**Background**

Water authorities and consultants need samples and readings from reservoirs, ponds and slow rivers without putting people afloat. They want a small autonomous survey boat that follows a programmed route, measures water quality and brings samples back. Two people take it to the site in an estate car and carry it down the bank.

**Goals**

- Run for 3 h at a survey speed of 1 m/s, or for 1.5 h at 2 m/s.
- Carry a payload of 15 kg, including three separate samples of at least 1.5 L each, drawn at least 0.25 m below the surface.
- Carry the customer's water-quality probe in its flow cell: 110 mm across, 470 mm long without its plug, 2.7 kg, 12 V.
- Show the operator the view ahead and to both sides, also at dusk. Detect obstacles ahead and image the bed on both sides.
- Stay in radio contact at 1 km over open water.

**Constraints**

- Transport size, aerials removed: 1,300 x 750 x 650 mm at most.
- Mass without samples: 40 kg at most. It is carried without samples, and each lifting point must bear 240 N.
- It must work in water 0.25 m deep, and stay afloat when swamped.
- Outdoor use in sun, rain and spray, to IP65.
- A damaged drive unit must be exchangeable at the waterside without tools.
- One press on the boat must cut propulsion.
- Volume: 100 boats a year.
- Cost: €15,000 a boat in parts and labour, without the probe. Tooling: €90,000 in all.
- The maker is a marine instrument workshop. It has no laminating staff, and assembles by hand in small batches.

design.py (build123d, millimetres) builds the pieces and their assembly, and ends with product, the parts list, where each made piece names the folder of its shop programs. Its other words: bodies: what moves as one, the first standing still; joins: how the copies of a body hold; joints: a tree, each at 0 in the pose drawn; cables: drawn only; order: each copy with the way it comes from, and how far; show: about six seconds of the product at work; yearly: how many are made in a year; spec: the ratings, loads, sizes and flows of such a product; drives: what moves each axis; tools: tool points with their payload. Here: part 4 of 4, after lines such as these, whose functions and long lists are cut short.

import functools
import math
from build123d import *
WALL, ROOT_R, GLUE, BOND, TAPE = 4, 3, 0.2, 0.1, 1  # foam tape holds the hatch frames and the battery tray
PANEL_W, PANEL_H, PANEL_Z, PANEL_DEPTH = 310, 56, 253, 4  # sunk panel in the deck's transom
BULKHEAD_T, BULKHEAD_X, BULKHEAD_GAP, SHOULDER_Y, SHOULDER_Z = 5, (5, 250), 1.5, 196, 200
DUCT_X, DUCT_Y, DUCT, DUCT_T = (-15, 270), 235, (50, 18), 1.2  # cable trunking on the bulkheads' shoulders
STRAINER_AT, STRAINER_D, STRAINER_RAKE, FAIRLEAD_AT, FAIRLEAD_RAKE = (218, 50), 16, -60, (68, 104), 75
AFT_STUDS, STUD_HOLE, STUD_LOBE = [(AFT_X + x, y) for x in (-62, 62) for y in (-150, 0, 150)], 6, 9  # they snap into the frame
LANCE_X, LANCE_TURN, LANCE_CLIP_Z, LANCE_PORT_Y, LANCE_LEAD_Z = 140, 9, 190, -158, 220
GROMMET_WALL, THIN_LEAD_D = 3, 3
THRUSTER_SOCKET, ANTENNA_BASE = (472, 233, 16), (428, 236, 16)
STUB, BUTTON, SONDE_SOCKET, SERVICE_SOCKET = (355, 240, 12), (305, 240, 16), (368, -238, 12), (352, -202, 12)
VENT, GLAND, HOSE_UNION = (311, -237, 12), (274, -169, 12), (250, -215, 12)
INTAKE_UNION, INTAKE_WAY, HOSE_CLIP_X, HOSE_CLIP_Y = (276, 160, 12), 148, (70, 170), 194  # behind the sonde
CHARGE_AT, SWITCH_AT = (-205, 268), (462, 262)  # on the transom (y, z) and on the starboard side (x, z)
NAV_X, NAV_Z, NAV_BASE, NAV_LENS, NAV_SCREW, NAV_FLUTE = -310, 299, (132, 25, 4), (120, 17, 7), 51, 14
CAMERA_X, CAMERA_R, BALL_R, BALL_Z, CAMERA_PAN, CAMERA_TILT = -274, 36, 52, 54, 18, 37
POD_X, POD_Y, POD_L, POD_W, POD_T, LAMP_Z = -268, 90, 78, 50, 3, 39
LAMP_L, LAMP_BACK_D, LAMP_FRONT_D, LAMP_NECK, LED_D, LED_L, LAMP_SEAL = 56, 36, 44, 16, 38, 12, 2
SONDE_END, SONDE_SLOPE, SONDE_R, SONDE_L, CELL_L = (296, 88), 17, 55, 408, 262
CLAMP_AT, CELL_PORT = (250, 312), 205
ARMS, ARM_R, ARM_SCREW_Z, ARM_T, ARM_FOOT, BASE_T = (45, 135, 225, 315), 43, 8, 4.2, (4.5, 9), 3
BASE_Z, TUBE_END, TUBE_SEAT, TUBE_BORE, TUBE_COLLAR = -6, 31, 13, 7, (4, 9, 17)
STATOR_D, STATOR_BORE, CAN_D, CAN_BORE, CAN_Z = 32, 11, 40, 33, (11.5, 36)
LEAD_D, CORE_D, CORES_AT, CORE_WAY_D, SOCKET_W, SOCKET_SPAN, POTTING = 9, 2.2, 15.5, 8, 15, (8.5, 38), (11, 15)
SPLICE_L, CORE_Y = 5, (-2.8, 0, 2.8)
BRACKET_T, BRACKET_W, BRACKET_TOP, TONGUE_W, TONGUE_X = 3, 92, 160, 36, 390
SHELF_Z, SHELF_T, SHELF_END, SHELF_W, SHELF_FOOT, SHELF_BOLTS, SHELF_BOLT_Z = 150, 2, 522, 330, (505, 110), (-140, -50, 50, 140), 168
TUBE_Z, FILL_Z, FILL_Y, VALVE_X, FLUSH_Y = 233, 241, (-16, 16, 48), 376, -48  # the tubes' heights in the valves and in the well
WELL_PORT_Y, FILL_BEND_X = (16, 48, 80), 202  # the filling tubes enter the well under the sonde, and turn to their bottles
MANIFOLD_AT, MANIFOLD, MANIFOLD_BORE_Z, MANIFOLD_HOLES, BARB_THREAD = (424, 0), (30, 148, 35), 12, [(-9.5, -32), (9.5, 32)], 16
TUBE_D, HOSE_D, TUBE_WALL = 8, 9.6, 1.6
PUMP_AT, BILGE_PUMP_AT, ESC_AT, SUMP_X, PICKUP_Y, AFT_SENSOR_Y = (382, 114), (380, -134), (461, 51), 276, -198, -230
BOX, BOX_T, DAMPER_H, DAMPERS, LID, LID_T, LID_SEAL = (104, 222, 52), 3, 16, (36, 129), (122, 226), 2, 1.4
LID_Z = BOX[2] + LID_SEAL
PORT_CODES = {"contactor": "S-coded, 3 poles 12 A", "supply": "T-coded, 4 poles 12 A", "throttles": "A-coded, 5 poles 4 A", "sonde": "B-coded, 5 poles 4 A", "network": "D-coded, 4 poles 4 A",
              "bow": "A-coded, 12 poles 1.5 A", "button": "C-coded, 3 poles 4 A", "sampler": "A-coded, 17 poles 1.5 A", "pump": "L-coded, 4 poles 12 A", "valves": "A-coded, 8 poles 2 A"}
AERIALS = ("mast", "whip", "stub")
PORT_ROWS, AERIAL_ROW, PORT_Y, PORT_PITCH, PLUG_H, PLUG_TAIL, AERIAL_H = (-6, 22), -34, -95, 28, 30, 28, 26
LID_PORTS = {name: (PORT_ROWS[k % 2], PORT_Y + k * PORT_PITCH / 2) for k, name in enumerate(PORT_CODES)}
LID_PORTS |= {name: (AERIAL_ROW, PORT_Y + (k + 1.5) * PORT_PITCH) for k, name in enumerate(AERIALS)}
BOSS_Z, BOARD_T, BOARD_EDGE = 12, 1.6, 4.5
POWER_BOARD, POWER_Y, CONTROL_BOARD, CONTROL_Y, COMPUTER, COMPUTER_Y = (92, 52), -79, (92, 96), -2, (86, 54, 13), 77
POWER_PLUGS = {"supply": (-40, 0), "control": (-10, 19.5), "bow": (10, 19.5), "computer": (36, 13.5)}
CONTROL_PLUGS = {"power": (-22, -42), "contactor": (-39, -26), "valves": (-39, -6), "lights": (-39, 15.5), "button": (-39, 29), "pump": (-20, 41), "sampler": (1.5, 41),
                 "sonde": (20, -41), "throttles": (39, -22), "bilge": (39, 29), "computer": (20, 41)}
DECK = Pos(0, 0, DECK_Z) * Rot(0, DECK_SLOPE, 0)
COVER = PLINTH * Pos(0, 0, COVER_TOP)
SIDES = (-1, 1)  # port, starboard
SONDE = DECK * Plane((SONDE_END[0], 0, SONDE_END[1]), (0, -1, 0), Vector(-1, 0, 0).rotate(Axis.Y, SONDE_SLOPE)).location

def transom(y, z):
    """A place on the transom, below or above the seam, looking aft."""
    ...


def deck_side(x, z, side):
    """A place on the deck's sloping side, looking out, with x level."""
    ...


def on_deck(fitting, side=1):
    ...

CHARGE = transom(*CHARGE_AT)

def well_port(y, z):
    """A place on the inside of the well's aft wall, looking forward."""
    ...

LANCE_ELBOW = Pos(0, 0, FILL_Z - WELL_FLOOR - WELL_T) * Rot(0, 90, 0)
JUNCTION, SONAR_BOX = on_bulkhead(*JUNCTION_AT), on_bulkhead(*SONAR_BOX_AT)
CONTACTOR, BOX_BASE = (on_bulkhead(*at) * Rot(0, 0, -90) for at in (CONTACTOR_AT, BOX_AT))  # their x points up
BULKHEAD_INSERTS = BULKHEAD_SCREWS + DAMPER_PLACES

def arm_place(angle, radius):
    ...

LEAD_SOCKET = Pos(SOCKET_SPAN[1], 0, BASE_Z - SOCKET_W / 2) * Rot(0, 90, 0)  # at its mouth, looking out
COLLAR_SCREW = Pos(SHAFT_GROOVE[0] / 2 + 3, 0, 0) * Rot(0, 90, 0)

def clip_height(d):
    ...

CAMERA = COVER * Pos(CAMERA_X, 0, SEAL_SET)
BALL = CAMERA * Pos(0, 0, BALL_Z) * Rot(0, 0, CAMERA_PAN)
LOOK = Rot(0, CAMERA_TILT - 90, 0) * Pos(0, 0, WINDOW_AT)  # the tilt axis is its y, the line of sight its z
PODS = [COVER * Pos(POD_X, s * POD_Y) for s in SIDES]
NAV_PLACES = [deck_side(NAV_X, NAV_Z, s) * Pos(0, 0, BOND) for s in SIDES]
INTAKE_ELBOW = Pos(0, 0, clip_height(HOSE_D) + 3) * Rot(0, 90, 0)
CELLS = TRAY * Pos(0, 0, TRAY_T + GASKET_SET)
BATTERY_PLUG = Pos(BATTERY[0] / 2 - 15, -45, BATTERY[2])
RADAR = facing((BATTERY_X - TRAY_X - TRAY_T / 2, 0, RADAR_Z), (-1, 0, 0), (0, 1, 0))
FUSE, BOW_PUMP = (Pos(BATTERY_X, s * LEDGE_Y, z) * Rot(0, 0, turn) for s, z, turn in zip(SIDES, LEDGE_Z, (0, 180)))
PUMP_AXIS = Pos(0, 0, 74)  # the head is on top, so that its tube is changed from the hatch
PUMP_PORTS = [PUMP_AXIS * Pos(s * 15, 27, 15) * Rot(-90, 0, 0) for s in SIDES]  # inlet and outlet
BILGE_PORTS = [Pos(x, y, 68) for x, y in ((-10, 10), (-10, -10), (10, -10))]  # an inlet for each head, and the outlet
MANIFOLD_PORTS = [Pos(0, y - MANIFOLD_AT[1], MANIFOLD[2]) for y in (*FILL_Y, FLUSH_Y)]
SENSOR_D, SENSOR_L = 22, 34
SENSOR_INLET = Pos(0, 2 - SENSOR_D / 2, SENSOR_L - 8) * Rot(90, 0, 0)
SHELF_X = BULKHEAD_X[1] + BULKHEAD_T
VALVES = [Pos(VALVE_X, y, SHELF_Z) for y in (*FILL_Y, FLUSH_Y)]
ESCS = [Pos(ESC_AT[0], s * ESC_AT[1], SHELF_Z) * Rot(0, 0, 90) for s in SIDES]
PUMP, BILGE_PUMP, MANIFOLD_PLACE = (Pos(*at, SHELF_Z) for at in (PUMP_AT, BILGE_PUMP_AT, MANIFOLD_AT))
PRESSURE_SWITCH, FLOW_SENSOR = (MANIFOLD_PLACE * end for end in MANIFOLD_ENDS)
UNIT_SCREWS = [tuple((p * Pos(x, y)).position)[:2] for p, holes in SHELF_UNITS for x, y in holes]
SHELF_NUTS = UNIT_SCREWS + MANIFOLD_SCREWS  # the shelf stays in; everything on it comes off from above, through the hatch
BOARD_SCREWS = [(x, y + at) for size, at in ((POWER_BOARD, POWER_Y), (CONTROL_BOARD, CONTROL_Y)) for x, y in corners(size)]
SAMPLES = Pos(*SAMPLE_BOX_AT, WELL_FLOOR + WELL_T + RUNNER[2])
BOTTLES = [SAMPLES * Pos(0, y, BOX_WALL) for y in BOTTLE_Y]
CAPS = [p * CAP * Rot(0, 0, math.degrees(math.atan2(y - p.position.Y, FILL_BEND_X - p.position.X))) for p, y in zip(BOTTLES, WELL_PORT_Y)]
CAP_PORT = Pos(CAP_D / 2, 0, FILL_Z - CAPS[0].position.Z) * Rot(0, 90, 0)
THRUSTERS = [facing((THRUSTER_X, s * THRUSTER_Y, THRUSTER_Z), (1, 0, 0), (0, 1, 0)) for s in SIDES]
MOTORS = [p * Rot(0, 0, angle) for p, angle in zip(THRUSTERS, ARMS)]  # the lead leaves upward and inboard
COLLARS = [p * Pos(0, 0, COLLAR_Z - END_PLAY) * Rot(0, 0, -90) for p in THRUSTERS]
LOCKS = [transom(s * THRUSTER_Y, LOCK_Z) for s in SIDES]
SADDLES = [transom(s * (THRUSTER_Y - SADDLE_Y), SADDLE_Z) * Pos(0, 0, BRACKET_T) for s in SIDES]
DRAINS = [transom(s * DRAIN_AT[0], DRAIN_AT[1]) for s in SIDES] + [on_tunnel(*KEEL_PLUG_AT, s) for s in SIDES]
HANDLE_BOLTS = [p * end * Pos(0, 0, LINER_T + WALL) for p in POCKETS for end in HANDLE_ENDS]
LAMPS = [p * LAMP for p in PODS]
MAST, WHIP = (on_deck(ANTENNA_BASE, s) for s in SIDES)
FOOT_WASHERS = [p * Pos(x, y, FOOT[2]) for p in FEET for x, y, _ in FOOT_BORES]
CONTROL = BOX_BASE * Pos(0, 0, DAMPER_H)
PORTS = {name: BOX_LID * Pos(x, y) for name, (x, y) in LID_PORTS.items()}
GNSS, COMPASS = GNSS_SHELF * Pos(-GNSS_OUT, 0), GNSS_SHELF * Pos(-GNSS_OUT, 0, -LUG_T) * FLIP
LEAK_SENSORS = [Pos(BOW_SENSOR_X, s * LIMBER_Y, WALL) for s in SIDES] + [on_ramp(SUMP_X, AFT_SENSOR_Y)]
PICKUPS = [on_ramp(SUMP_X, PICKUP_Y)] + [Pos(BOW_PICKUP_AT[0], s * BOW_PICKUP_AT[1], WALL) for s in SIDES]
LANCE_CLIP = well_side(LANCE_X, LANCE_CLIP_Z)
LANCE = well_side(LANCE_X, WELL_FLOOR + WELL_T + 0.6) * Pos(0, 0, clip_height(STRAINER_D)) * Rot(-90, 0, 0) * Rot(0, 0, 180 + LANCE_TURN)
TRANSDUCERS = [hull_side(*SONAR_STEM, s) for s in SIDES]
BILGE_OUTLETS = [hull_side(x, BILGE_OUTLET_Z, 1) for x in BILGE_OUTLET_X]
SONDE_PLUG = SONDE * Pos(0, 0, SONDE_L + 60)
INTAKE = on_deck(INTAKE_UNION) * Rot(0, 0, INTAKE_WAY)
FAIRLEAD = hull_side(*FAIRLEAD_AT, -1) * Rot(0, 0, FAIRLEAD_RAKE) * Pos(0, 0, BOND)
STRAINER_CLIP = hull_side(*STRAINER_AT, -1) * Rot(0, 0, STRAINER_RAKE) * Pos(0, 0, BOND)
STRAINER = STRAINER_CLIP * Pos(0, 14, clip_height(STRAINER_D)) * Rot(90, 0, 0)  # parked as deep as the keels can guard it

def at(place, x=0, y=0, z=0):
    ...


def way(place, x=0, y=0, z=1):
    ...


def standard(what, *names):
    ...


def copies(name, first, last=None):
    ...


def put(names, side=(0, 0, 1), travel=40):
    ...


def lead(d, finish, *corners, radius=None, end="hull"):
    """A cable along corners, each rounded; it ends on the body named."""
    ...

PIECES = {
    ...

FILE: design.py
    **standard("ISO7380 M5x16", "Seat screw"), **standard("ISO7380 M6x20", "Handle bolt"),
    **standard("ISO10642 M3x8", "Pad screw with thread lock", "Clamp screw with thread lock"), **standard("ISO4026 M3x3", "Collar set screw with thread lock"),
    **standard("TAPPING 2.9x9.5", "Arm screw", "Cone screw", "Board screw"),
    **standard("CLINCH M4", "Clinch nut M4", "Shelf nut", "Unit nut", "Fuse nut"), **standard("CLINCH M5", "Clinch nut M5"),
    **standard("ISO4035 M12x1.5", "Deck nut M12", "Connector nut", "Gland nut"), **standard("ISO4035 M16x1.5", "Deck nut M16", "Lamp nut"),
    **standard("INSERT M3x5", "Pad insert", "Lid insert", "Pod insert", "Clamp insert"), **standard("INSERT M4x5", "Bulkhead insert", "Runner insert"),
    **standard("GLAND M12", "Deck gland", "Pod gland"),
}

ROTORS = [[f"{side} propeller-1", *(f"{name}-{k}" for name in ("Thruster rotor", "Rotor hub", "Shaft", "Shaft collar", "Collar set screw with thread lock")), *copies("Propeller screw with thread lock", 2 * k - 1, 2 * k)]
          for k, side in ((1, "Port"), (2, "Starboard"))]
BOW_PUMP_NUTS = copies("Unit nut", len(SHELF_NUTS) + 1, len(SHELF_NUTS) + 2)
STUDS = copies("Snap stud", len(AFT_STUDS))
CAMERA_PARTS = [f"Camera {name}-1" for name in ("base", "pan stator", "pan rotor", "ball", "window", "tilt motor", "lens block")]


def joined(how, base, *names):
    return [[name, base, how] for name in names]


JOINS = [
    *joined("glue", "Hull-1", "Deck-1", "Rub rail-1", "Fore bulkhead-1", "Aft bulkhead-1", "Well bed-1", "Strainer clip-1", "Hose clip-3", *copies("Bilge pick-up", 3), *copies("Leak sensor", 3)),
    *joined("glue", "Hull-1", *copies("Buoyancy block", 2), *copies("Lock boss", 2), *copies("Shelf foot", 2), *copies("Deck nut M12", 9, 12)),
    *joined("glue", "Fore bulkhead-1", *copies("Bow buoyancy block", 2), *copies("Cable duct", 2)), *joined("glue", "Aft bulkhead-1", *copies("Cable duct", 2)),
    *joined("glue", "Deck-1", "Rub rail-1", "Well-1", "Name plate-1", *copies("Pocket liner", 2), *copies("Hose clip", 2)),
    *joined("glue", "Well-1", "Well bed-1", "Strainer clip-2", *copies("Runner", 2)), ["Compass-1", "Receiver bracket-1", "glue"],
    # Bedded in sealant
    *joined("glue", "Hull-1", "Port transducer-1", "Starboard transducer-1", *copies("Thruster seat", 2)),
    *(join for side in ("Port", "Starboard") for join in joined("glue", f"{side} light base-1", "Deck-1", f"{side} light-1")),
    ["Handle bar-1", "Pocket liner-1", "glue"], ["Handle bar-2", "Pocket liner-2", "glue"],
    # Self-adhesive foam and rubber
    *joined("glue", "Deck-1", "Bow frame tape-1", "Aft frame tape-1", "Foot backing tape-1", "Bow gasket-1"), ["Bow frame tape-1", "Bow hatch frame-1", "glue"], ["Aft frame tape-1", "Aft hatch frame-1", "glue"],
    ["Foot backing tape-1", "Foot backing-1", "glue"], *joined("glue", "Aft cover-1", "Aft gasket-1", *STUDS), ["Box gasket-1", "Control box-1", "glue"],
    ["Tray tape-1", "Hull-1", "glue"], *joined("glue", "Battery tray-1", "Tray tape-1", *copies("Battery pad", 3)), *joined("glue", "Stiffener tape-1", "Bow cover-1", "Cover stiffener-1"),
    # Clinched
    *joined("press", "Bow hatch frame-1", *copies("Clinch nut M5", 5)), *joined("press", "Foot backing-1", *copies("Clinch nut M4", 4)), *joined("press", "Aft hatch frame-1", *copies("Clinch nut M4", 5, 8)),
    *joined("press", "Shelf-1", *copies("Shelf nut", 4), *copies("Unit nut", len(SHELF_NUTS))), *joined("press", "Battery tray-1", *copies("Fuse nut", 2), *BOW_PUMP_NUTS),
    # Knurled inserts, set with heat
    *joined("press", "Control box-1", *copies("Lid insert", 8)), *joined("press", "Fore bulkhead-1", *copies("Bulkhead insert", len(BULKHEAD_INSERTS))),
    *(join for k in (1, 2) for join in joined("press", f"Nozzle-{k}", *copies("Pad insert", 4 * k - 3, 4 * k)) + joined("press", f"Lamp pod-{k}", *copies("Pod insert", 4 * k - 3, 4 * k))),
    *(join for k in (1, 2) for join in joined("press", f"Lead clamp-{k}", *copies("Clamp insert", 2 * k - 1, 2 * k))),
    *joined("press", "Well-1", *copies("Tube grommet", len(BOTTLES) + 1), "Lead grommet-1"), ["Strainer clip-2", "Well lance-1", "clamp"],
    *joined("weld", "Trough-1", "End stop-1", *copies("Fore post", 2), *copies("Aft post", 2)),  # TIG fillets
    *joined("weld", "Cradle foot-1", *copies("Fore post", 2)), *joined("weld", "Cradle foot-2", *copies("Aft post", 2)),
    *joined("clamp", "Trough-1", *copies("Hose clamp", 2)), ["Hose clamp-1", "Flow cell-1", "clamp"], ["Hose clamp-2", "Sonde-1", "clamp"], ["Strainer clip-1", "Intake strainer-1", "clamp"],
    ["Red flag-1", "Whip-1", "glue"], ["White flag-1", "Mast-1", "glue"],  # taped on
    *joined("tie", "Battery tray-1", *copies("Battery strap", 2)), *joined("tie", "Battery-1", *copies("Battery strap", 2)),  # buckled
    *joined("rests", "Sample box-1", *copies("Sample bottle", len(BOTTLES))), *joined("snap", "Aft hatch frame-1", *STUDS),
]
for k in (1, 2):
    JOINS += [[f"{a}-{k}", f"{b}-{k}", how] for a, b, how in (
        ("Handle grip", "Handle bar", "glue"), ("Bearing tube", "Stator base", "glue"), ("Thruster stator", "Bearing tube", "glue"), ("Shaft", "Rotor hub", "press"),
        ("Thruster rotor", "Rotor hub", "glue"), ("Lead potting", "Stator base", "glue"), ("Lamp module", "Lamp housing", "glue"), ("Lamp seal", "Lamp pod", "glue"),
        ("Side buoyancy block", "Buoyancy block", "glue"), ("Aft buoyancy block", "Seat backing", "glue"))]
    JOINS += joined("glue", f"Lead potting-{k}", *copies("Lead splice", 3 * k - 2, 3 * k))
    JOINS += joined("press", f"Bearing tube-{k}", *copies("Shaft bush", 2 * k - 1, 2 * k)) + joined("press", f"Runner-{k}", *copies("Runner insert", 2 * k - 1, 2 * k))

AFT, FORE, BELOW = (1, 0, 0), (-1, 0, 0), (0, 0, -1)
OVER_DECK, UNDER_DECK, OVER_COVER, UNDER_COVER = (way(p, z=z) for p in (DECK, COVER) for z in (1, -1))


def thruster_steps(k):
    place = THRUSTERS[k - 1]
    rotor = [put(f"Rotor hub-{k}"), put(f"Shaft-{k}", FORE, 70), put(f"Thruster rotor-{k}", FORE, 70), put(ROTORS[k - 1][0], AFT, 50), put(ROTORS[k - 1][-2:], AFT)]
    core = [put(f"Stator base-{k}"), put(f"Bearing tube-{k}", AFT), put(f"Shaft bush-{2 * k - 1}", FORE), put(f"Shaft bush-{2 * k}", AFT), put(f"Thruster stator-{k}", AFT),
            put(copies("Lead splice", 3 * k - 2, 3 * k), way(MOTORS[k - 1] * LEAD_SOCKET)), {"put": [f"Lead potting-{k}"], "in_place": "poured"},
            {"group": f"rotor {k}", "steps": rotor}, put(f"@rotor {k}", AFT, 70), put(f"Shaft collar-{k}", FORE), put(f"Collar set screw with thread lock-{k}", way(COLLARS[k - 1] * COLLAR_SCREW)),
            put(f"Nose cone-{k}", FORE), put(copies("Cone screw", 2 * k - 1, 2 * k), FORE, 50)]
    return [put(f"Nozzle-{k}"), put(copies("Pad insert", 4 * k - 3, 4 * k)), {"group": f"motor {k}", "steps": core}, put(f"@motor {k}", FORE, 70),
            *(put(f"Arm screw-{4 * k - 3 + i}", way(place * arm_place(a, 0))) for i, a in enumerate(ARMS)),
            put(f"Thruster bracket-{k}"), put(copies("Pad screw with thread lock", 4 * k - 3, 4 * k)),
            {"group": f"lead clamp {k}", "steps": [put(f"Lead clamp-{k}"), put(copies("Clamp insert", 2 * k - 1, 2 * k), way(LOCKS[0], z=-1))]},
            put(f"@lead clamp {k}", way(LOCKS[0])), put(copies("Clamp screw with thread lock", 2 * k - 1, 2 * k), way(LOCKS[0], z=-1))]


def handle_steps(k):
    ends = [(i, way(HANDLE_BOLTS[i - 1])) for i in (2 * k - 1, 2 * k)]
    return [{"group": f"handle {k}", "steps": [put(f"Handle bar-{k}"), put(f"Handle grip-{k}", way(DECK, 1, 0, 0), 320)]}, put(f"@handle {k}", OVER_DECK, 60),
            *(put(f"{name}-{i}", side, 25) for i, side in ends for name in ("Handle backing", "Handle bolt"))]


def lamp_steps(k):
    ahead = way(LAMPS[k - 1])
    return [put(f"Lamp pod-{k}"), put(copies("Pod insert", 4 * k - 3, 4 * k), UNDER_COVER), {"put": [f"Lamp nut-{k}"], "path": [way(LAMPS[k - 1], z=-28), way(COVER, z=-60)]},
            put(f"Lamp seal-{k}", ahead), put(f"Lamp housing-{k}", ahead), put(f"Lamp module-{k}", ahead)]


SWITCH_WAY = way(deck_side(*SWITCH_AT, 1))
DECK_STEPS = [
    put("Deck-1"),
    {"group": "bow frame", "steps": [put("Bow hatch frame-1"), put(copies("Clinch nut M5", 5), UNDER_COVER), put("Bow frame tape-1", OVER_COVER)]}, put("@bow frame", UNDER_DECK, 130),
    {"group": "foot backing", "steps": [put("Foot backing-1"), put(copies("Clinch nut M4", 4), UNDER_DECK), put("Foot backing tape-1", OVER_DECK)]}, put("@foot backing", UNDER_DECK, 130),
    {"group": "aft frame", "steps": [put("Aft hatch frame-1"), put(copies("Clinch nut M4", 5, 8), UNDER_DECK), put("Aft frame tape-1", OVER_DECK)]}, put("@aft frame", UNDER_DECK, 130),
    put(copies("Pocket liner", 2), OVER_DECK, 90), *handle_steps(1), *handle_steps(2),
    put("Name plate-1", way(transom(0, PANEL_Z))),
    *(put(f"{side} {name}-1", way(p)) for side, p in zip(("Port", "Starboard"), NAV_PLACES) for name in ("light base", "light")),
    put([*copies("Thruster socket", 2), "Whip base-1", "Mast base-1", "Stub antenna-1", "Stop button-1", "Sonde socket-1", "Service socket-1", "Breather vent-1", "Deck gland-1", "Hose union-1", "Intake union-1"], OVER_DECK),
    put("Charging socket-1", way(CHARGE)), put("Deck nut M16-6", way(CHARGE, z=-1), 16), put("Power switch-1", SWITCH_WAY), put("Deck nut M12-8", [-v for v in SWITCH_WAY], 16),
    put(copies("Mast backing", 2), UNDER_DECK, 30), put(copies("Deck nut M12", 7) + copies("Deck nut M16", 5), UNDER_DECK, 30), put(copies("Hose clip", 2), OVER_DECK),
    put("Well-1", BELOW, 130), put([*copies("Tube grommet", len(BOTTLES) + 1), "Lead grommet-1"], way(well_port(0, FILL_Z)), 20), put("Strainer clip-2", way(LANCE_CLIP)),
    *(step for k in (1, 2) for step in ({"group": f"runner {k}", "steps": [put(f"Runner-{k}"), put(copies("Runner insert", 2 * k - 1, 2 * k))]}, put(f"@runner {k}", travel=260))),
]
SHELF_STEPS = [
    put("Shelf-1"), put(copies("Shelf nut", 4), AFT), put(copies("Unit nut", len(SHELF_NUTS)), BELOW),
    {"group": "manifold", "steps": [put("Manifold-1"), put("Flow sensor-1", way(FLOW_SENSOR)), put("Pressure switch-1", way(PRESSURE_SWITCH)), put(copies("Hose barb", len(VALVES)))]}, put("@manifold"),
    put(["Sample pump-1", "Pump rotor-1"], travel=90), put([*copies("Pinch valve", len(VALVES)), *copies("Speed controller", 2), "Bilge pump-1"], travel=110),
    put(copies("Unit screw with thread lock", len(UNIT_SCREWS)) + copies("Manifold screw with thread lock", 2), travel=120),
]
BOX_STEPS = [
    put("Control box-1"), put(copies("Lid insert", 8), FORE), put(["Power board-1", "Control board-1"], FORE, 60), put(copies("Board screw", len(BOARD_SCREWS)), FORE, 60), put("Box gasket-1", FORE),
    {"group": "lid", "steps": [put("Box lid-1"), put([f"Box connector for {name}-1" for name in PORT_CODES if LID_PORTS[name][0] == PORT_ROWS[1]] + copies("Aerial connector", len(AERIALS)), FORE),
                               put([f"Box connector for {name}-1" for name in PORT_CODES if LID_PORTS[name][0] == PORT_ROWS[0]], FORE), put(copies("Connector nut", len(PORTS)), AFT),
                               put("Heat sink-1", FORE), put("Navigation computer-1", AFT), put(copies("Computer screw with thread lock", 4), AFT)]},
    put("@lid", FORE), put(copies("Lid screw", 8), FORE),
]
BULKHEAD_STEPS = [
    put("Fore bulkhead-1"), put(copies("Bulkhead insert", len(BULKHEAD_INSERTS)), FORE), put(["Bow junction box-1", "Sonar processor-1", *copies("Damper", 4)], FORE), put(copies("Bulkhead screw with nylon patch", 4), FORE),
    {"group": "control box", "steps": BOX_STEPS}, put("@control box", FORE), put(copies("Box screw with thread lock", 4), FORE, 90),
]
TRAY_STEPS = [
    put("Battery tray-1"), put(["Tray tape-1", *copies("Fuse nut", 2), *BOW_PUMP_NUTS], BELOW), put([*copies("Battery pad", 3), "Fuse block-1", "Bilge pump-2"]),
    put(copies("Fuse screw with thread lock", 2) + copies("Unit screw with thread lock", len(UNIT_SCREWS) + 1, len(UNIT_SCREWS) + 2), travel=90),
    put("Obstacle radar-1", FORE), put(copies("Radar screw", 2), AFT),
]
COVER_STEPS = [
    put("Bow cover-1"), put("Stiffener tape-1", UNDER_COVER), put("Cover stiffener-1", UNDER_COVER), put(["Camera seal-1", *copies("Pod seal", 2)], OVER_COVER), put(CAMERA_PARTS, OVER_COVER), put(copies("Camera screw", 3), UNDER_COVER),
    put(copies("Pod gland", 2), OVER_COVER), put(copies("Gland nut", 2), UNDER_COVER),
    *(step for k in (1, 2) for step in ({"group": f"lamp {k}", "steps": lamp_steps(k)}, put(f"@lamp {k}", OVER_COVER, 120))), put(copies("Pod screw", 8), UNDER_COVER),
]
CRADLE_STEPS = [put("Trough-1"), put("End stop-1", way(SONDE, 0, 1, 0)), put(copies("Fore post", 2) + copies("Aft post", 2), UNDER_DECK), put(copies("Cradle foot", 2), UNDER_DECK)]
ORDER = [
    put("Hull-1"), put(copies("Thruster seat", 2), BELOW, 120), put(copies("Seat backing", 2), travel=120), put(copies("Seat screw", 8), travel=120),
    put(copies("Lock boss", 2), way(LOCKS[0], z=-1)), put(copies("Drain plug", 2), way(LOCKS[0])), put(copies("Deck nut M12", 9, 10), way(LOCKS[0], z=-1), 16),
    *(step for name, nut, p in zip(("Port transducer-1", "Starboard transducer-1", *copies("Drain plug", 3, 4), *copies("Bilge outlet", 2)),
                                   copies("Deck nut M16", 7, 8) + copies("Deck nut M12", 11, 14), TRANSDUCERS + DRAINS[2:] + BILGE_OUTLETS)
      for step in (put(name, way(p)), put(nut, way(p, z=-1), 30))),
    put(["Aft bulkhead-1", *copies("Bilge pick-up", 3), *copies("Leak sensor", 3), *copies("Shelf foot", 2)], travel=260),
    {"group": "fore bulkhead", "steps": BULKHEAD_STEPS}, put("@fore bulkhead", travel=260), {"group": "tray", "steps": TRAY_STEPS}, put("@tray", travel=200),
    {"group": "shelf", "steps": SHELF_STEPS}, put("@shelf", travel=200), put(copies("Shelf bolt", 4), FORE), put(copies("Shelf screw with thread lock", 2), travel=120),
    put(copies("Buoyancy block", 2) + copies("Bow buoyancy block", 2) + copies("Aft buoyancy block", 2), travel=300), put(copies("Side buoyancy block", 2), travel=240), put(copies("Cable duct", 2), travel=100),
    {"group": "receiver", "steps": [put("Receiver bracket-1"), put("Satellite receiver-1"), put(copies("Receiver screw", 2), BELOW), put("Compass-1", BELOW)]}, put("@receiver", FORE),
    put("Drive contactor-1", FORE), put(copies("Bulkhead screw with nylon patch", 5, 8), FORE, 80),
    {"put": ["Well bed-1"], "in_place": "poured"},  # laid wet, just before the deck goes on
    {"group": "deck", "steps": DECK_STEPS}, put("@deck", travel=260),
    {"put": ["Rub rail-1"], "in_place": "wound"},  # pushed onto the flange all round
    put("Battery-1", travel=260), {"put": copies("Battery strap", 2), "in_place": "threaded"},
    put("Bow gasket-1", OVER_COVER), put(copies("Bow gasket stop", 5), OVER_COVER),
    {"group": "aft cover", "steps": [put("Aft cover-1"), put(["Aft gasket-1", *STUDS], UNDER_DECK)]}, put("@aft cover", OVER_DECK),
    put(copies("Weed guard", 2), BELOW, 110), put(copies("Guard screw with thread lock", 4), BELOW, 110),
    *(step for k in (1, 2) for step in ({"group": f"thruster {k}", "steps": thruster_steps(k)}, put(f"@thruster {k}", AFT, 200), put(f"Wing screw-{k}", way(LOCKS[0])))),
    put(copies("Thruster plug", 2) + ["Sonde plug-1", "Whip ferrule-1", "Mast-1"], OVER_DECK), put(copies("Plug nut", 2) + ["Whip-1"], OVER_DECK),  # screwed on
    put(["Red flag-1", "White flag-1"], OVER_DECK, 240),
    put("Sample box-1", travel=260), put(copies("Sample box screw with nylon patch", 4), travel=260),
    put(copies("Sample bottle", len(BOTTLES)), travel=260), put(copies("Bottle cap", len(BOTTLES)), travel=120), put("Sample box lid-1", travel=120),  # the caps are screwed on
    put("Well lance-1", way(LANCE), 240),
    {"group": "cradle", "steps": CRADLE_STEPS}, put(copies("Foot seal", 2), OVER_DECK), put("@cradle", OVER_DECK),
    put(copies("Sealing washer", len(FOOT_WASHERS)), OVER_DECK), put(copies("Foot screw", len(FOOT_WASHERS)), OVER_DECK),
    put(["Flow cell-1", "Sonde-1", "Sonde connector-1"], way(SONDE, 0, 1, 0), 80), {"put": copies("Hose clamp", 2), "in_place": "opened"},
    {"group": "bow cover", "steps": COVER_STEPS}, put("@bow cover", OVER_COVER), put(copies("Thumb screw", 5), OVER_COVER),
    put("Hose clip-3", way(FAIRLEAD)), put("Strainer clip-1", way(STRAINER_CLIP)), put("Intake strainer-1", way(STRAINER, z=-1), 80),
]

# Supply rails
#   25.9 V, 50 A: battery -> fuse block, 130 along the lead -> drive contactor -> two speed controllers (50 V, 30 A each) -> deck sockets -> thruster stators (21 A peak each)
#   25.9 V, 5 A: fuse block -> power board, ahead of the contactor; its converters bear 60 V, and its clamp holds 48 V
#   29.4 V, 15 A: charging socket (25 A) -> 2 x 2.5 mm2 -> fuse of 20 A -> battery
#   12 V, 5 A, of which 4.2 A at most are drawn: power board -> control board -> controller, and pump bridge (0.7 A, limited to 1.9 A, proof against shorts) through the pressure switch.
#     Every other branch has a fast fuse of its own: five valve outputs, one of them spare (0.25 A, one at a time; 0.5 A), lamps and lights (0.6 A; 1 A), stop button and contactor coil (0.2 A; 0.5 A),
#     aft bilge pump with the flow sensor (0.5 A; 1.5 A), bow bilge pump by way of the junction box (0.5 A; 1.5 A), sonde and service socket (0.1 A; 0.5 A)
#   12 V, 5 A, of which 1.6 A are drawn: power board -> fuse of 2 A, two pins a pole -> bow junction box -> camera with its pan and tilt drivers and encoders, radar, sonar processor; at 5 V receiver and compass
#   5 V, 2 A, from the bow's 12 V: power board -> navigation computer, whose radios feed whip, mast and stub
# The power switch turns the battery's protection board on and off. The stop button lies in series with the contactor's coil and cuts both drives.
# The control board sends the throttle pulses, reads the sonde and the battery's voltage, and meters each sample by the flow sensor; the bow's sensors report to the computer by Ethernet.
# Any of the three leak sensors gives the alarm and starts both bilge pumps; the level switch in the well's lance starts them too, and gives the alarm if it stays closed.
# The port unit, of the other hand, has two phases crossed in its plug: either thruster pushes ahead on either side.
BLACK_LEAD, RED_LEAD, GREY_LEAD, HOSE = "black rubber", "#b02020 plastic", "grey plastic", "#f4ecea plastic"
LANE_X, DUCT_Z, OVER_SHELF = -114, SHOULDER_Z + DUCT[1] / 2, 256
BOARD_TOP, LOOP_Z, LOOP = BOSS_Z + BOARD_T, LID_Z - 22, 80


def from_box(name, d, *corners, finish=BLACK_LEAD):
    """Up from an angled plug, the higher the nearer to the middle; an aerial's lead goes straight out, ahead of those plugs."""
    if name in AERIALS:
        plug = at(PORTS[name], z=AERIAL_H)
        return lead(d, finish, plug, (LANE_X, *plug[1:]), *corners)
    plug = at(PORTS[name], PLUG_TAIL, 0, PLUG_H)
    return lead(d, finish, plug, (*plug[:2], 252 - abs(plug[1] + 32) * 0.35), *corners)


def aft_from_box(name, d, y, *corners):
    """Over the foam to its lane y in a duct, and on into the aft bay."""
    rise = [(LANE_X, math.copysign(125, y), DUCT_Z - 4)] * (name in AERIALS)
    return from_box(name, d, *rise, (LANE_X + DUCT_Y - abs(y), y, DUCT_Z), *corners)


def in_box(start, end, finish=GREY_LEAD):
    """A lead from the lid to a board lies in a loop, so that the lid can be laid aside; the others go straight over."""
    (x0, y0, z0), (x1, y1, z1) = start, end
    x, y = max(-28, min(28, (x0 + x1) / 2)), (y0 + y1) / 2 - math.copysign(LOOP, y0 + y1)
    loop = [(x + math.copysign(16, x0 - x1) * s, y, LOOP_Z) for s in (1, -1)] if z0 > LOOP_Z > z1 else []
    return lead(2.5, finish, *(at(CONTROL, *p) for p in (start, (x0, y0, LOOP_Z), *loop, (x1, y1, LOOP_Z), end)))


def plug_on(plugs, name, y):
    return (plugs[name][0], y + plugs[name][1], BOARD_TOP)


def computer_port(x, y):
    return (x, COMPUTER_Y + y, LID_Z - COMPUTER[2])


def rising(fitting, neck=14, side=1, drop=22):
    """The last two corners of a lead that comes up to a deck fitting."""
    return [at(on_deck(fitting, side), z=-neck - drop), at(on_deck(fitting, side), z=-neck)]


def onto(place, x, y, top, clear):
    """The last two corners of a lead that ends on a unit's top."""
    return [at(place, x, y, top + clear), at(place, x, y, top)]


# The corners of the loops over the transom, to port and to starboard
LEAD_LOOPS = [(565, -226, 420), (634, -202, 315), (630, -182, 205)], [(530, 240, 430), (602, 230, 325), (626, 202, 205)]
LANYARD_LOOPS = [(505, -236, 378), (562, -228, 398), (618, -206, 312), (606, -194, 205)], [(487, 230, 402), (527, 231, 420), (600, 214, 322), (606, 204, 205)]


def thruster_lead(k, s):
    """Through the clamp, and close under the bracket, in the lee of the weed guard, into its potting."""
    socket, mouth = on_deck(THRUSTER_SOCKET, s), MOTORS[k] * LEAD_SOCKET
    return lead(LEAD_D, BLACK_LEAD, at(socket, z=72), at(socket, z=128), *LEAD_LOOPS[k],
                *(at(SADDLES[k], 0, y, LEAD_D / 2) for y in (40, 8, -21, -51)), at(mouth, z=36), at(mouth), at(mouth, z=SPLICE_L - POTTING[1]), radius=120)


def phase(motor, y):
    end = LEAD_SOCKET * Pos(0, y, -POTTING[1])
    return lead(CORE_D, BLACK_LEAD, at(motor * end), at(motor, CORES_AT, y, end.position.Z), at(motor, CORES_AT, y, 0), at(motor, STATOR_D / 2 - 3.5, y, TUBE_COLLAR[1]))

def lanyard(k, s):
    """It ties the plug to the wing screw, close along the thruster's lead."""
    socket = on_deck(THRUSTER_SOCKET, s)
    return lead(4, BLACK_LEAD, at(socket, 10.5, 0, 66), *LANYARD_LOOPS[k], at(LOCKS[k], z=44), at(LOCKS[k], z=BRACKET_T + 9), radius=70)


def fill_tube(y, port_y, cap):
    return lead(TUBE_D, HOSE, (MANIFOLD_AT[0], y, SHELF_Z + MANIFOLD[2] + 8), (MANIFOLD_AT[0], y, TUBE_Z), (VALVE_X - 35, y, TUBE_Z), (SHELF_X + 25, port_y, FILL_Z), (FILL_BEND_X, port_y, FILL_Z),
                at(cap * CAP_PORT, z=22))


def under_foam(side, *corners):
    """Down between the control box and the foam, to the keel."""
    return [(-46, side * 130, 236), (-46, side * 130, 48), *corners]


UNDER_PORT = {name: (x, y, LID_Z + LID_T - 9) for name, (x, y) in LID_PORTS.items()}
PACK = CELLS * BATTERY_PLUG
CABLES = [
    # Power
    lead(8, RED_LEAD, *onto(PACK, 0, 0, 18, 26)[::-1], *onto(FUSE, 16, 10, 26, 44)),
    lead(6, BLACK_LEAD, *onto(PACK, 0, 0, 18, 36)[::-1], *onto(FUSE, 2, 10, 26, 54)),
    lead(6, RED_LEAD, *onto(FUSE, 16, -12, 26, 38)[::-1], *onto(CONTACTOR, 0, 11, 55, 45)),
    lead(6, RED_LEAD, *onto(CONTACTOR, 0, -11, 55, 30)[::-1], (-80, -215, DUCT_Z), (400, -215, DUCT_Z), *onto(ESCS[0], -28, 10, 26, 33)),
    lead(6, BLACK_LEAD, *onto(FUSE, 2, -12, 26, 30)[::-1], (-140, -222, DUCT_Z), (420, -222, DUCT_Z), *onto(ESCS[0], -28, 0, 26, 33)),
    *(lead(6, colour, *onto(ESCS[0], 28, y, 26, 26)[::-1], *onto(ESCS[1], -28, y, 26, 26)) for colour, y in ((RED_LEAD, 10), (BLACK_LEAD, 0))),
    *(lead(8, BLACK_LEAD, *onto(p, s * 28, -12, 26, 66)[::-1], *rising(THRUSTER_SOCKET, 20, s, 28)) for p, s in zip(ESCS, SIDES)),
    *(thruster_lead(k, s) for k, s in enumerate(SIDES)), *(phase(p, y) for p in MOTORS for y in CORE_Y), *(lanyard(k, s) for k, s in enumerate(SIDES)),
    lead(9, BLACK_LEAD, at(CHARGE, z=-14), at(CHARGE, z=-100), (390, -253, DUCT_Z), (-140, -253, DUCT_Z), *onto(FUSE, -14, -12, 26, 44)),
    lead(4, BLACK_LEAD, at(deck_side(*SWITCH_AT, 1), z=-14), at(deck_side(*SWITCH_AT, 1), z=-45), (400, 254, DUCT_Z), (-135, 254, DUCT_Z), (-150, 100, 246), *onto(PACK, 0, 4, 18, 22)),
    # From the control box
    from_box("supply", 5, (-135, -105, 268), *onto(FUSE, -14, 10, 26, 64), finish=RED_LEAD),
    from_box("contactor", 4, (-66, -112, 246), at(CONTACTOR, 0, 40, 36), at(CONTACTOR, 0, 21, 36)),
    aft_from_box("valves", 5, 215, (290, 215, DUCT_Z), at(VALVES[2], -45, 30, 40), at(VALVES[2], -13, 7.5, 40)),
    *(lead(3, BLACK_LEAD, at(VALVES[a], -13, -7.5, 40), at(VALVES[a], -30, -5, 40), at(VALVES[b], -30, 5, 40), at(VALVES[b], -13, 7.5, 40)) for a, b in ((2, 1), (1, 0), (0, 3))),
    from_box("network", 5, (-75, 40, 252), at(JUNCTION, -30, 6, 34)),
    from_box("bow", 5, (-88, 56, 252), at(JUNCTION, -14, 6, 34), finish=RED_LEAD),
    aft_from_box("button", 4, 236, (300, 236, DUCT_Z), *rising(BUTTON, 24)),
    aft_from_box("pump", 4, 222, (300, 222, DUCT_Z), at(PUMP, -70, 0, 30), at(PUMP, -17, 0, 30)),
    lead(3, BLACK_LEAD, at(PUMP, 14, -9.6, 36), (403, 85, 186), (403, -80, 186), *onto(PRESSURE_SWITCH * Pos(0, 0, 22) * Rot(-90, 0, 0), 0, 0, SENSOR_D / 2, 16)),
    aft_from_box("sonde", 4, -244, (350, -244, DUCT_Z), *rising(SONDE_SOCKET)),
    aft_from_box("throttles", 4, -233, (440, -233, DUCT_Z), *onto(ESCS[0], -8, -12, 26, 24)),
    lead(3, BLACK_LEAD, *onto(ESCS[0], 8, -12, 26, 14)[::-1], *onto(ESCS[1], -8, -12, 26, 14)),
    aft_from_box("mast", 3, -228, (296, -228, DUCT_Z), *rising(GLAND, 8)[:1], at(on_deck(GLAND), z=60), (350, -205, 425), at(MAST, -13, 0, 140)),
    lead(4, BLACK_LEAD, *rising(SONDE_SOCKET)[::-1], *rising(SERVICE_SOCKET)),
    aft_from_box("sampler", 5, 229, (424, 229, DUCT_Z), (424, 160, DUCT_Z), at(FLOW_SENSOR, z=SENSOR_L + 30), at(FLOW_SENSOR, z=SENSOR_L)),
    lead(3, BLACK_LEAD, at(FLOW_SENSOR, -SENSOR_D / 2, 0, 8), (402, 82, 168), (402, -108, 168), at(BILGE_PUMP, 11.3, 11.3, 18)),
    lead(3, BLACK_LEAD, at(BILGE_PUMP, -16, 0, 30), at(BILGE_PUMP, -72, 0, 30), (292, AFT_SENSOR_Y, 150), *onto(LEAK_SENSORS[2], 0, 0, 10, 22)),
    # The level switch's lead hangs slack in the gutter, so that the lance lifts out
    lead(THIN_LEAD_D, BLACK_LEAD, at(BILGE_PUMP, -16, 0, 40), at(BILGE_PUMP, -45, 0, 40), (280, LANCE_PORT_Y, LANCE_LEAD_Z), (228, LANCE_PORT_Y, LANCE_LEAD_Z), (205, -163, LANCE_LEAD_Z), (205, -163, 95), (172, -163, 95),
         at(LANCE, 32, 0, 145), at(LANCE, STRAINER_D / 2, 0, 145)),
    aft_from_box("whip", 4, 248, (410, 248, DUCT_Z), *rising(ANTENNA_BASE, 16)),
    aft_from_box("stub", 4, 242, (345, 242, DUCT_Z), *rising(STUB)),
    # In the control box
    *(in_box(UNDER_PORT[name], plug_on(POWER_PLUGS, name, POWER_Y), RED_LEAD) for name in ("supply", "bow")),
    in_box(plug_on(POWER_PLUGS, "control", POWER_Y), plug_on(CONTROL_PLUGS, "power", CONTROL_Y), RED_LEAD), in_box(computer_port(0, -20), plug_on(POWER_PLUGS, "computer", POWER_Y), RED_LEAD),
    in_box(computer_port(10, -15), plug_on(CONTROL_PLUGS, "computer", CONTROL_Y)),
    *(in_box(UNDER_PORT[name], plug_on(CONTROL_PLUGS, name, CONTROL_Y)) for name in PORT_CODES if name in CONTROL_PLUGS),
    *(in_box(UNDER_PORT["bow"], plug_on(CONTROL_PLUGS, name, CONTROL_Y)) for name in ("lights", "bilge")),
    *(in_box(UNDER_PORT[name], computer_port(x, y)) for name, x, y in (("network", -12, -20), ("mast", -28, 15), ("whip", -22, 0), ("stub", -28, -15))),
    # From the bow junction box; the leads to the cover lie in loops, so that it can be laid aside
    lead(5, BLACK_LEAD, at(JUNCTION, -10, -8, 34), (-312, 60, 266), (-312, -50, 266), (-235, -50, 266), (-235, 0, 266), at(CAMERA, z=-58), at(CAMERA, z=2)),
    *(lead(THIN_LEAD_D, BLACK_LEAD, *onto(JUNCTION, 5 * s - 25, -22, 34, 30)[::-1], (-150, s * 60, 280), (-200, s * 16, 280), (-318, s * 16, 280), (-318, s * POD_Y, 280),
           at(p, POD_L / 2, 0, -41), at(p, POD_L / 2, 0, LAMP_Z), at(p, LED_L - LAMP_L - 1.7, 0, LAMP_Z))
      for p, s in zip(PODS, SIDES)),
    *(lead(3, BLACK_LEAD, *onto(JUNCTION, 5 * s + 15, -15, 34, 40)[::-1], (-120, s * 140, 273), at(p, z=-28), at(p, z=NAV_BASE[2])) for p, s in zip(NAV_PLACES, SIDES)),
    lead(4, BLACK_LEAD, at(JUNCTION, 30, -8, 34), at(RADAR, 100, 0, 18), at(RADAR, 48, 0, 18)),
    lead(4, BLACK_LEAD, *onto(JUNCTION, 2, 0, 34, 112)[::-1], (-145, 86, 160), at(BOW_PUMP, -42, 18, 30), at(BOW_PUMP, -14.4, 7, 30)),
    lead(4, BLACK_LEAD, at(JUNCTION, -42, 0, 20), at(SONAR_BOX, 55, 0, 20)),
    *(lead(5, BLACK_LEAD, *onto(SONAR_BOX, 20 * s, 22, 30, 21)[::-1], *under_foam(s, at(p, z=-44), at(p, z=-16))) for p, s in zip(TRANSDUCERS, SIDES)),
    lead(3, BLACK_LEAD, at(JUNCTION, 42, -25, 28), at(GNSS, 4.5, -26.6, 6)),
    lead(3, BLACK_LEAD, at(JUNCTION, 42, -11, 28), at(COMPASS, 9, 18, 7)),
    *(lead(3, BLACK_LEAD, *onto(JUNCTION, 8 * s + 20, 22, 34, 27)[::-1], (-56, s * 134, 236), (-56, s * 134, 40), *onto(p, 0, 0, 10, 26)) for p, s in zip(LEAK_SENSORS, SIDES)),
    # The sonde's lead
    lead(5, "dark grey plastic", at(SONDE_PLUG, z=46), at(SONDE_PLUG, z=68), at(SONDE_PLUG, 45, -30, 55), at(SONDE, 70, -42, SONDE_L - 10), (40, -105, 462), (215, -160, 430), (330, -222, 408), at(on_deck(SONDE_SOCKET), z=100), at(on_deck(SONDE_SOCKET), z=64), radius=60),
    # A white tie from the stub antenna to the starboard thruster's plug
    lead(3, HOSE, at(on_deck(STUB), 10, -6.6, 20), at(WHIP, 0, -20, 42), at(on_deck(THRUSTER_SOCKET), -8.5, -8.5, 58), radius=60),
    # Water: strainer -> round the well -> pump -> flow sensor -> manifold -> bottles, or -> flow cell -> overboard
    lead(HOSE_D, HOSE, at(STRAINER, z=-4), at(STRAINER, z=-58), at(STRAINER, -58, 0, -46), *(at(FAIRLEAD, 0, y, clip_height(HOSE_D)) for y in (-60, 28)),
         (-2, -322, 192), (-38, -318, 244), (-24, -231, 250), (-6, -231, 318), (9, -150, 312),
         *(at(DECK, x, HOSE_CLIP_Y, BOND + clip_height(HOSE_D)) for x in (6, 218)), at(INTAKE * INTAKE_ELBOW, z=34), at(INTAKE * INTAKE_ELBOW, z=14), radius=45),
    lead(TUBE_D, HOSE, at(INTAKE, z=-18), at(INTAKE, z=-57), (320, 204, 239), at(PUMP * PUMP_PORTS[0], z=63), at(PUMP * PUMP_PORTS[0], z=9)),
    lead(TUBE_D, HOSE, at(PUMP * PUMP_PORTS[1], z=9), at(PUMP * PUMP_PORTS[1], z=50), at(PUMP * PUMP_PORTS[1], 60, 0, 50), *onto(FLOW_SENSOR * SENSOR_INLET, 0, 0, 10, 58)),
    *(fill_tube(*ends) for ends in zip(FILL_Y, WELL_PORT_Y, CAPS)),
    lead(TUBE_D, HOSE, at(MANIFOLD_PLACE * MANIFOLD_PORTS[-1], z=8), (MANIFOLD_AT[0], FLUSH_Y, TUBE_Z), (300, FLUSH_Y, TUBE_Z), (300, HOSE_UNION[1], TUBE_Z), *rising(HOSE_UNION, 18, drop=45)),
    lead(HOSE_D, HOSE, at(on_deck(HOSE_UNION), z=12), at(on_deck(HOSE_UNION), z=36), (350, -196, 384), (385, -80, 368), at(SONDE, z=-75), at(SONDE, z=-12), radius=50),
    lead(HOSE_D, HOSE, at(SONDE, 0, SONDE_R + 16, CELL_PORT), at(SONDE, 0, SONDE_R + 42, CELL_PORT), (200, -60, 535), (262, -150, 450), (290, -298, 326), (357, -343, 113), radius=110),
    # Bilge: well and aft sump -> aft pump -> overboard, in loops above the waterline
    lead(TUBE_D, HOSE, at(LANCE * LANCE_ELBOW, z=36), (230, LANCE_PORT_Y, FILL_Z), (272, LANCE_PORT_Y, FILL_Z), (325, -140, OVER_SHELF + 2), *onto(BILGE_PUMP * BILGE_PORTS[0], 0, 0, 4, 36)),
    lead(TUBE_D, HOSE, *onto(PICKUPS[0], 0, 0, 12, 24)[::-1], (311, -180, 140), (311, -180, OVER_SHELF + 2), *onto(BILGE_PUMP * BILGE_PORTS[1], 0, 0, 4, 36)),
    lead(TUBE_D, HOSE, *onto(BILGE_PUMP * BILGE_PORTS[2], 0, 0, 4, 48)[::-1], (390, -100, OVER_SHELF + 14), (312, -70, OVER_SHELF + 14), (300, 70, OVER_SHELF + 14), *onto(BILGE_OUTLETS[0], 0, 0, -18, -125)),
    # Bilge: both bow keels -> bow pump -> overboard
    lead(TUBE_D, HOSE, *onto(PICKUPS[1], 0, 0, 12, 26)[::-1], (-92, -108, 80), (-105, 94, 80), (-160, 94, 90), (-160, 94, 238), *onto(BOW_PUMP * BILGE_PORTS[0], 0, 0, 4, 36)),
    lead(TUBE_D, HOSE, *onto(PICKUPS[2], 0, 0, 12, 26)[::-1], (-160, 114, 85), (-160, 114, 238), *onto(BOW_PUMP * BILGE_PORTS[1], 0, 0, 4, 36)),
    lead(TUBE_D, HOSE, *onto(BOW_PUMP * BILGE_PORTS[2], 0, 0, 4, 52)[::-1], (-232, 170, 254), *onto(BILGE_OUTLETS[1], 0, 0, -18, -45)),
]

product = {
    "name": "Portable autonomous water sampling survey boat",
    "yearly": 100,
    "pieces": PIECES,
    "bodies": {"hull": ["Hull-1"], "port propeller": ROTORS[0], "starboard propeller": ROTORS[1], "pump rotor": ["Pump rotor-1"], "camera ball": CAMERA_PARTS[2:6], "camera lens": CAMERA_PARTS[6:]},
    "joins": JOINS,
    "joints": [
        *({"name": name, "type": "hinge", "on": "hull", "moves": name, "at": at(p, z=12), "axis": list(AFT)} for name, p in zip(("port propeller", "starboard propeller"), THRUSTERS)),
        {"name": "pump", "type": "hinge", "on": "hull", "moves": "pump rotor", "at": at(PUMP * PUMP_AXIS), "axis": [0, 0, 1]},
        {"name": "camera pan", "type": "hinge", "on": "hull", "moves": "camera ball", "at": at(CAMERA, z=15), "axis": OVER_COVER, "range": [-175 - CAMERA_PAN, 175 - CAMERA_PAN]},
        {"name": "camera tilt", "type": "hinge", "on": "camera ball", "moves": "camera lens", "at": at(BALL * LOOK), "axis": way(BALL * LOOK, 0, 1, 0), "range": [-CAMERA_TILT, 90 - CAMERA_TILT]},
    ],
    "drives": [
        *({"joint": name, "by": [f"Thruster stator-{k}", f"Thruster rotor-{k}"], "rated": 0.5, "peak": 1.0, "speed": 21600} for k, name in ((1, "port propeller"), (2, "starboard propeller"))),
        {"joint": "pump", "by": ["Sample pump-1", "Pump rotor-1"], "rated": 0.15, "peak": 0.4, "speed": 1800},
        {"joint": "camera pan", "by": ["Camera pan stator-1", "Camera pan rotor-1"], "rated": 0.05, "peak": 0.1, "speed": 60},
        {"joint": "camera tilt", "by": ["Camera tilt motor-1", "Camera lens block-1"], "rated": 0.003, "peak": 0.006, "speed": 60},
    ],
    "tools": [{"on": "Sample box-1", "at": at(SAMPLES, z=70), "payload_kg": 15}],  # the boat's whole payload, of which the samples are 6 kg
    "cables": CABLES,
    "order": ORDER,
    "show": [
        {"move": {"port propeller": 1440, "starboard propeller": -1440, "camera tilt": -CAMERA_TILT, "camera pan": -CAMERA_PAN}, "seconds": 1.5},
        {"light": True, "move": {"port propeller": 2160, "starboard propeller": -720, "camera pan": 110}, "seconds": 1.5},
        {"move": {"pump": 1440, "camera pan": -110, "camera tilt": 30}, "seconds": 2, "steady": True},
        {"move": {"port propeller": 3600, "starboard propeller": -2160, "camera pan": 0, "camera tilt": 0}, "seconds": 1.5},
    ],
    "spec": {"size": [1150, None, None], "grams": 34000, "volts": 25.9, "watts": 450, "run_hours": 3, "ip": 65, "use": "outdoor, wet", "rpm": 3600,
             "flows": [{"of": "water", "bar": 0.5, "bore": 3.5, "in": at(FLOW_SENSOR * SENSOR_INLET, z=14), "out": at(MANIFOLD_PLACE * port, z=12)} for port in MANIFOLD_PORTS],
             "loads": [{"on": name, "newtons": 240, "way": [0, 0, 1]} for name in copies("Handle bar", 2)]},
}
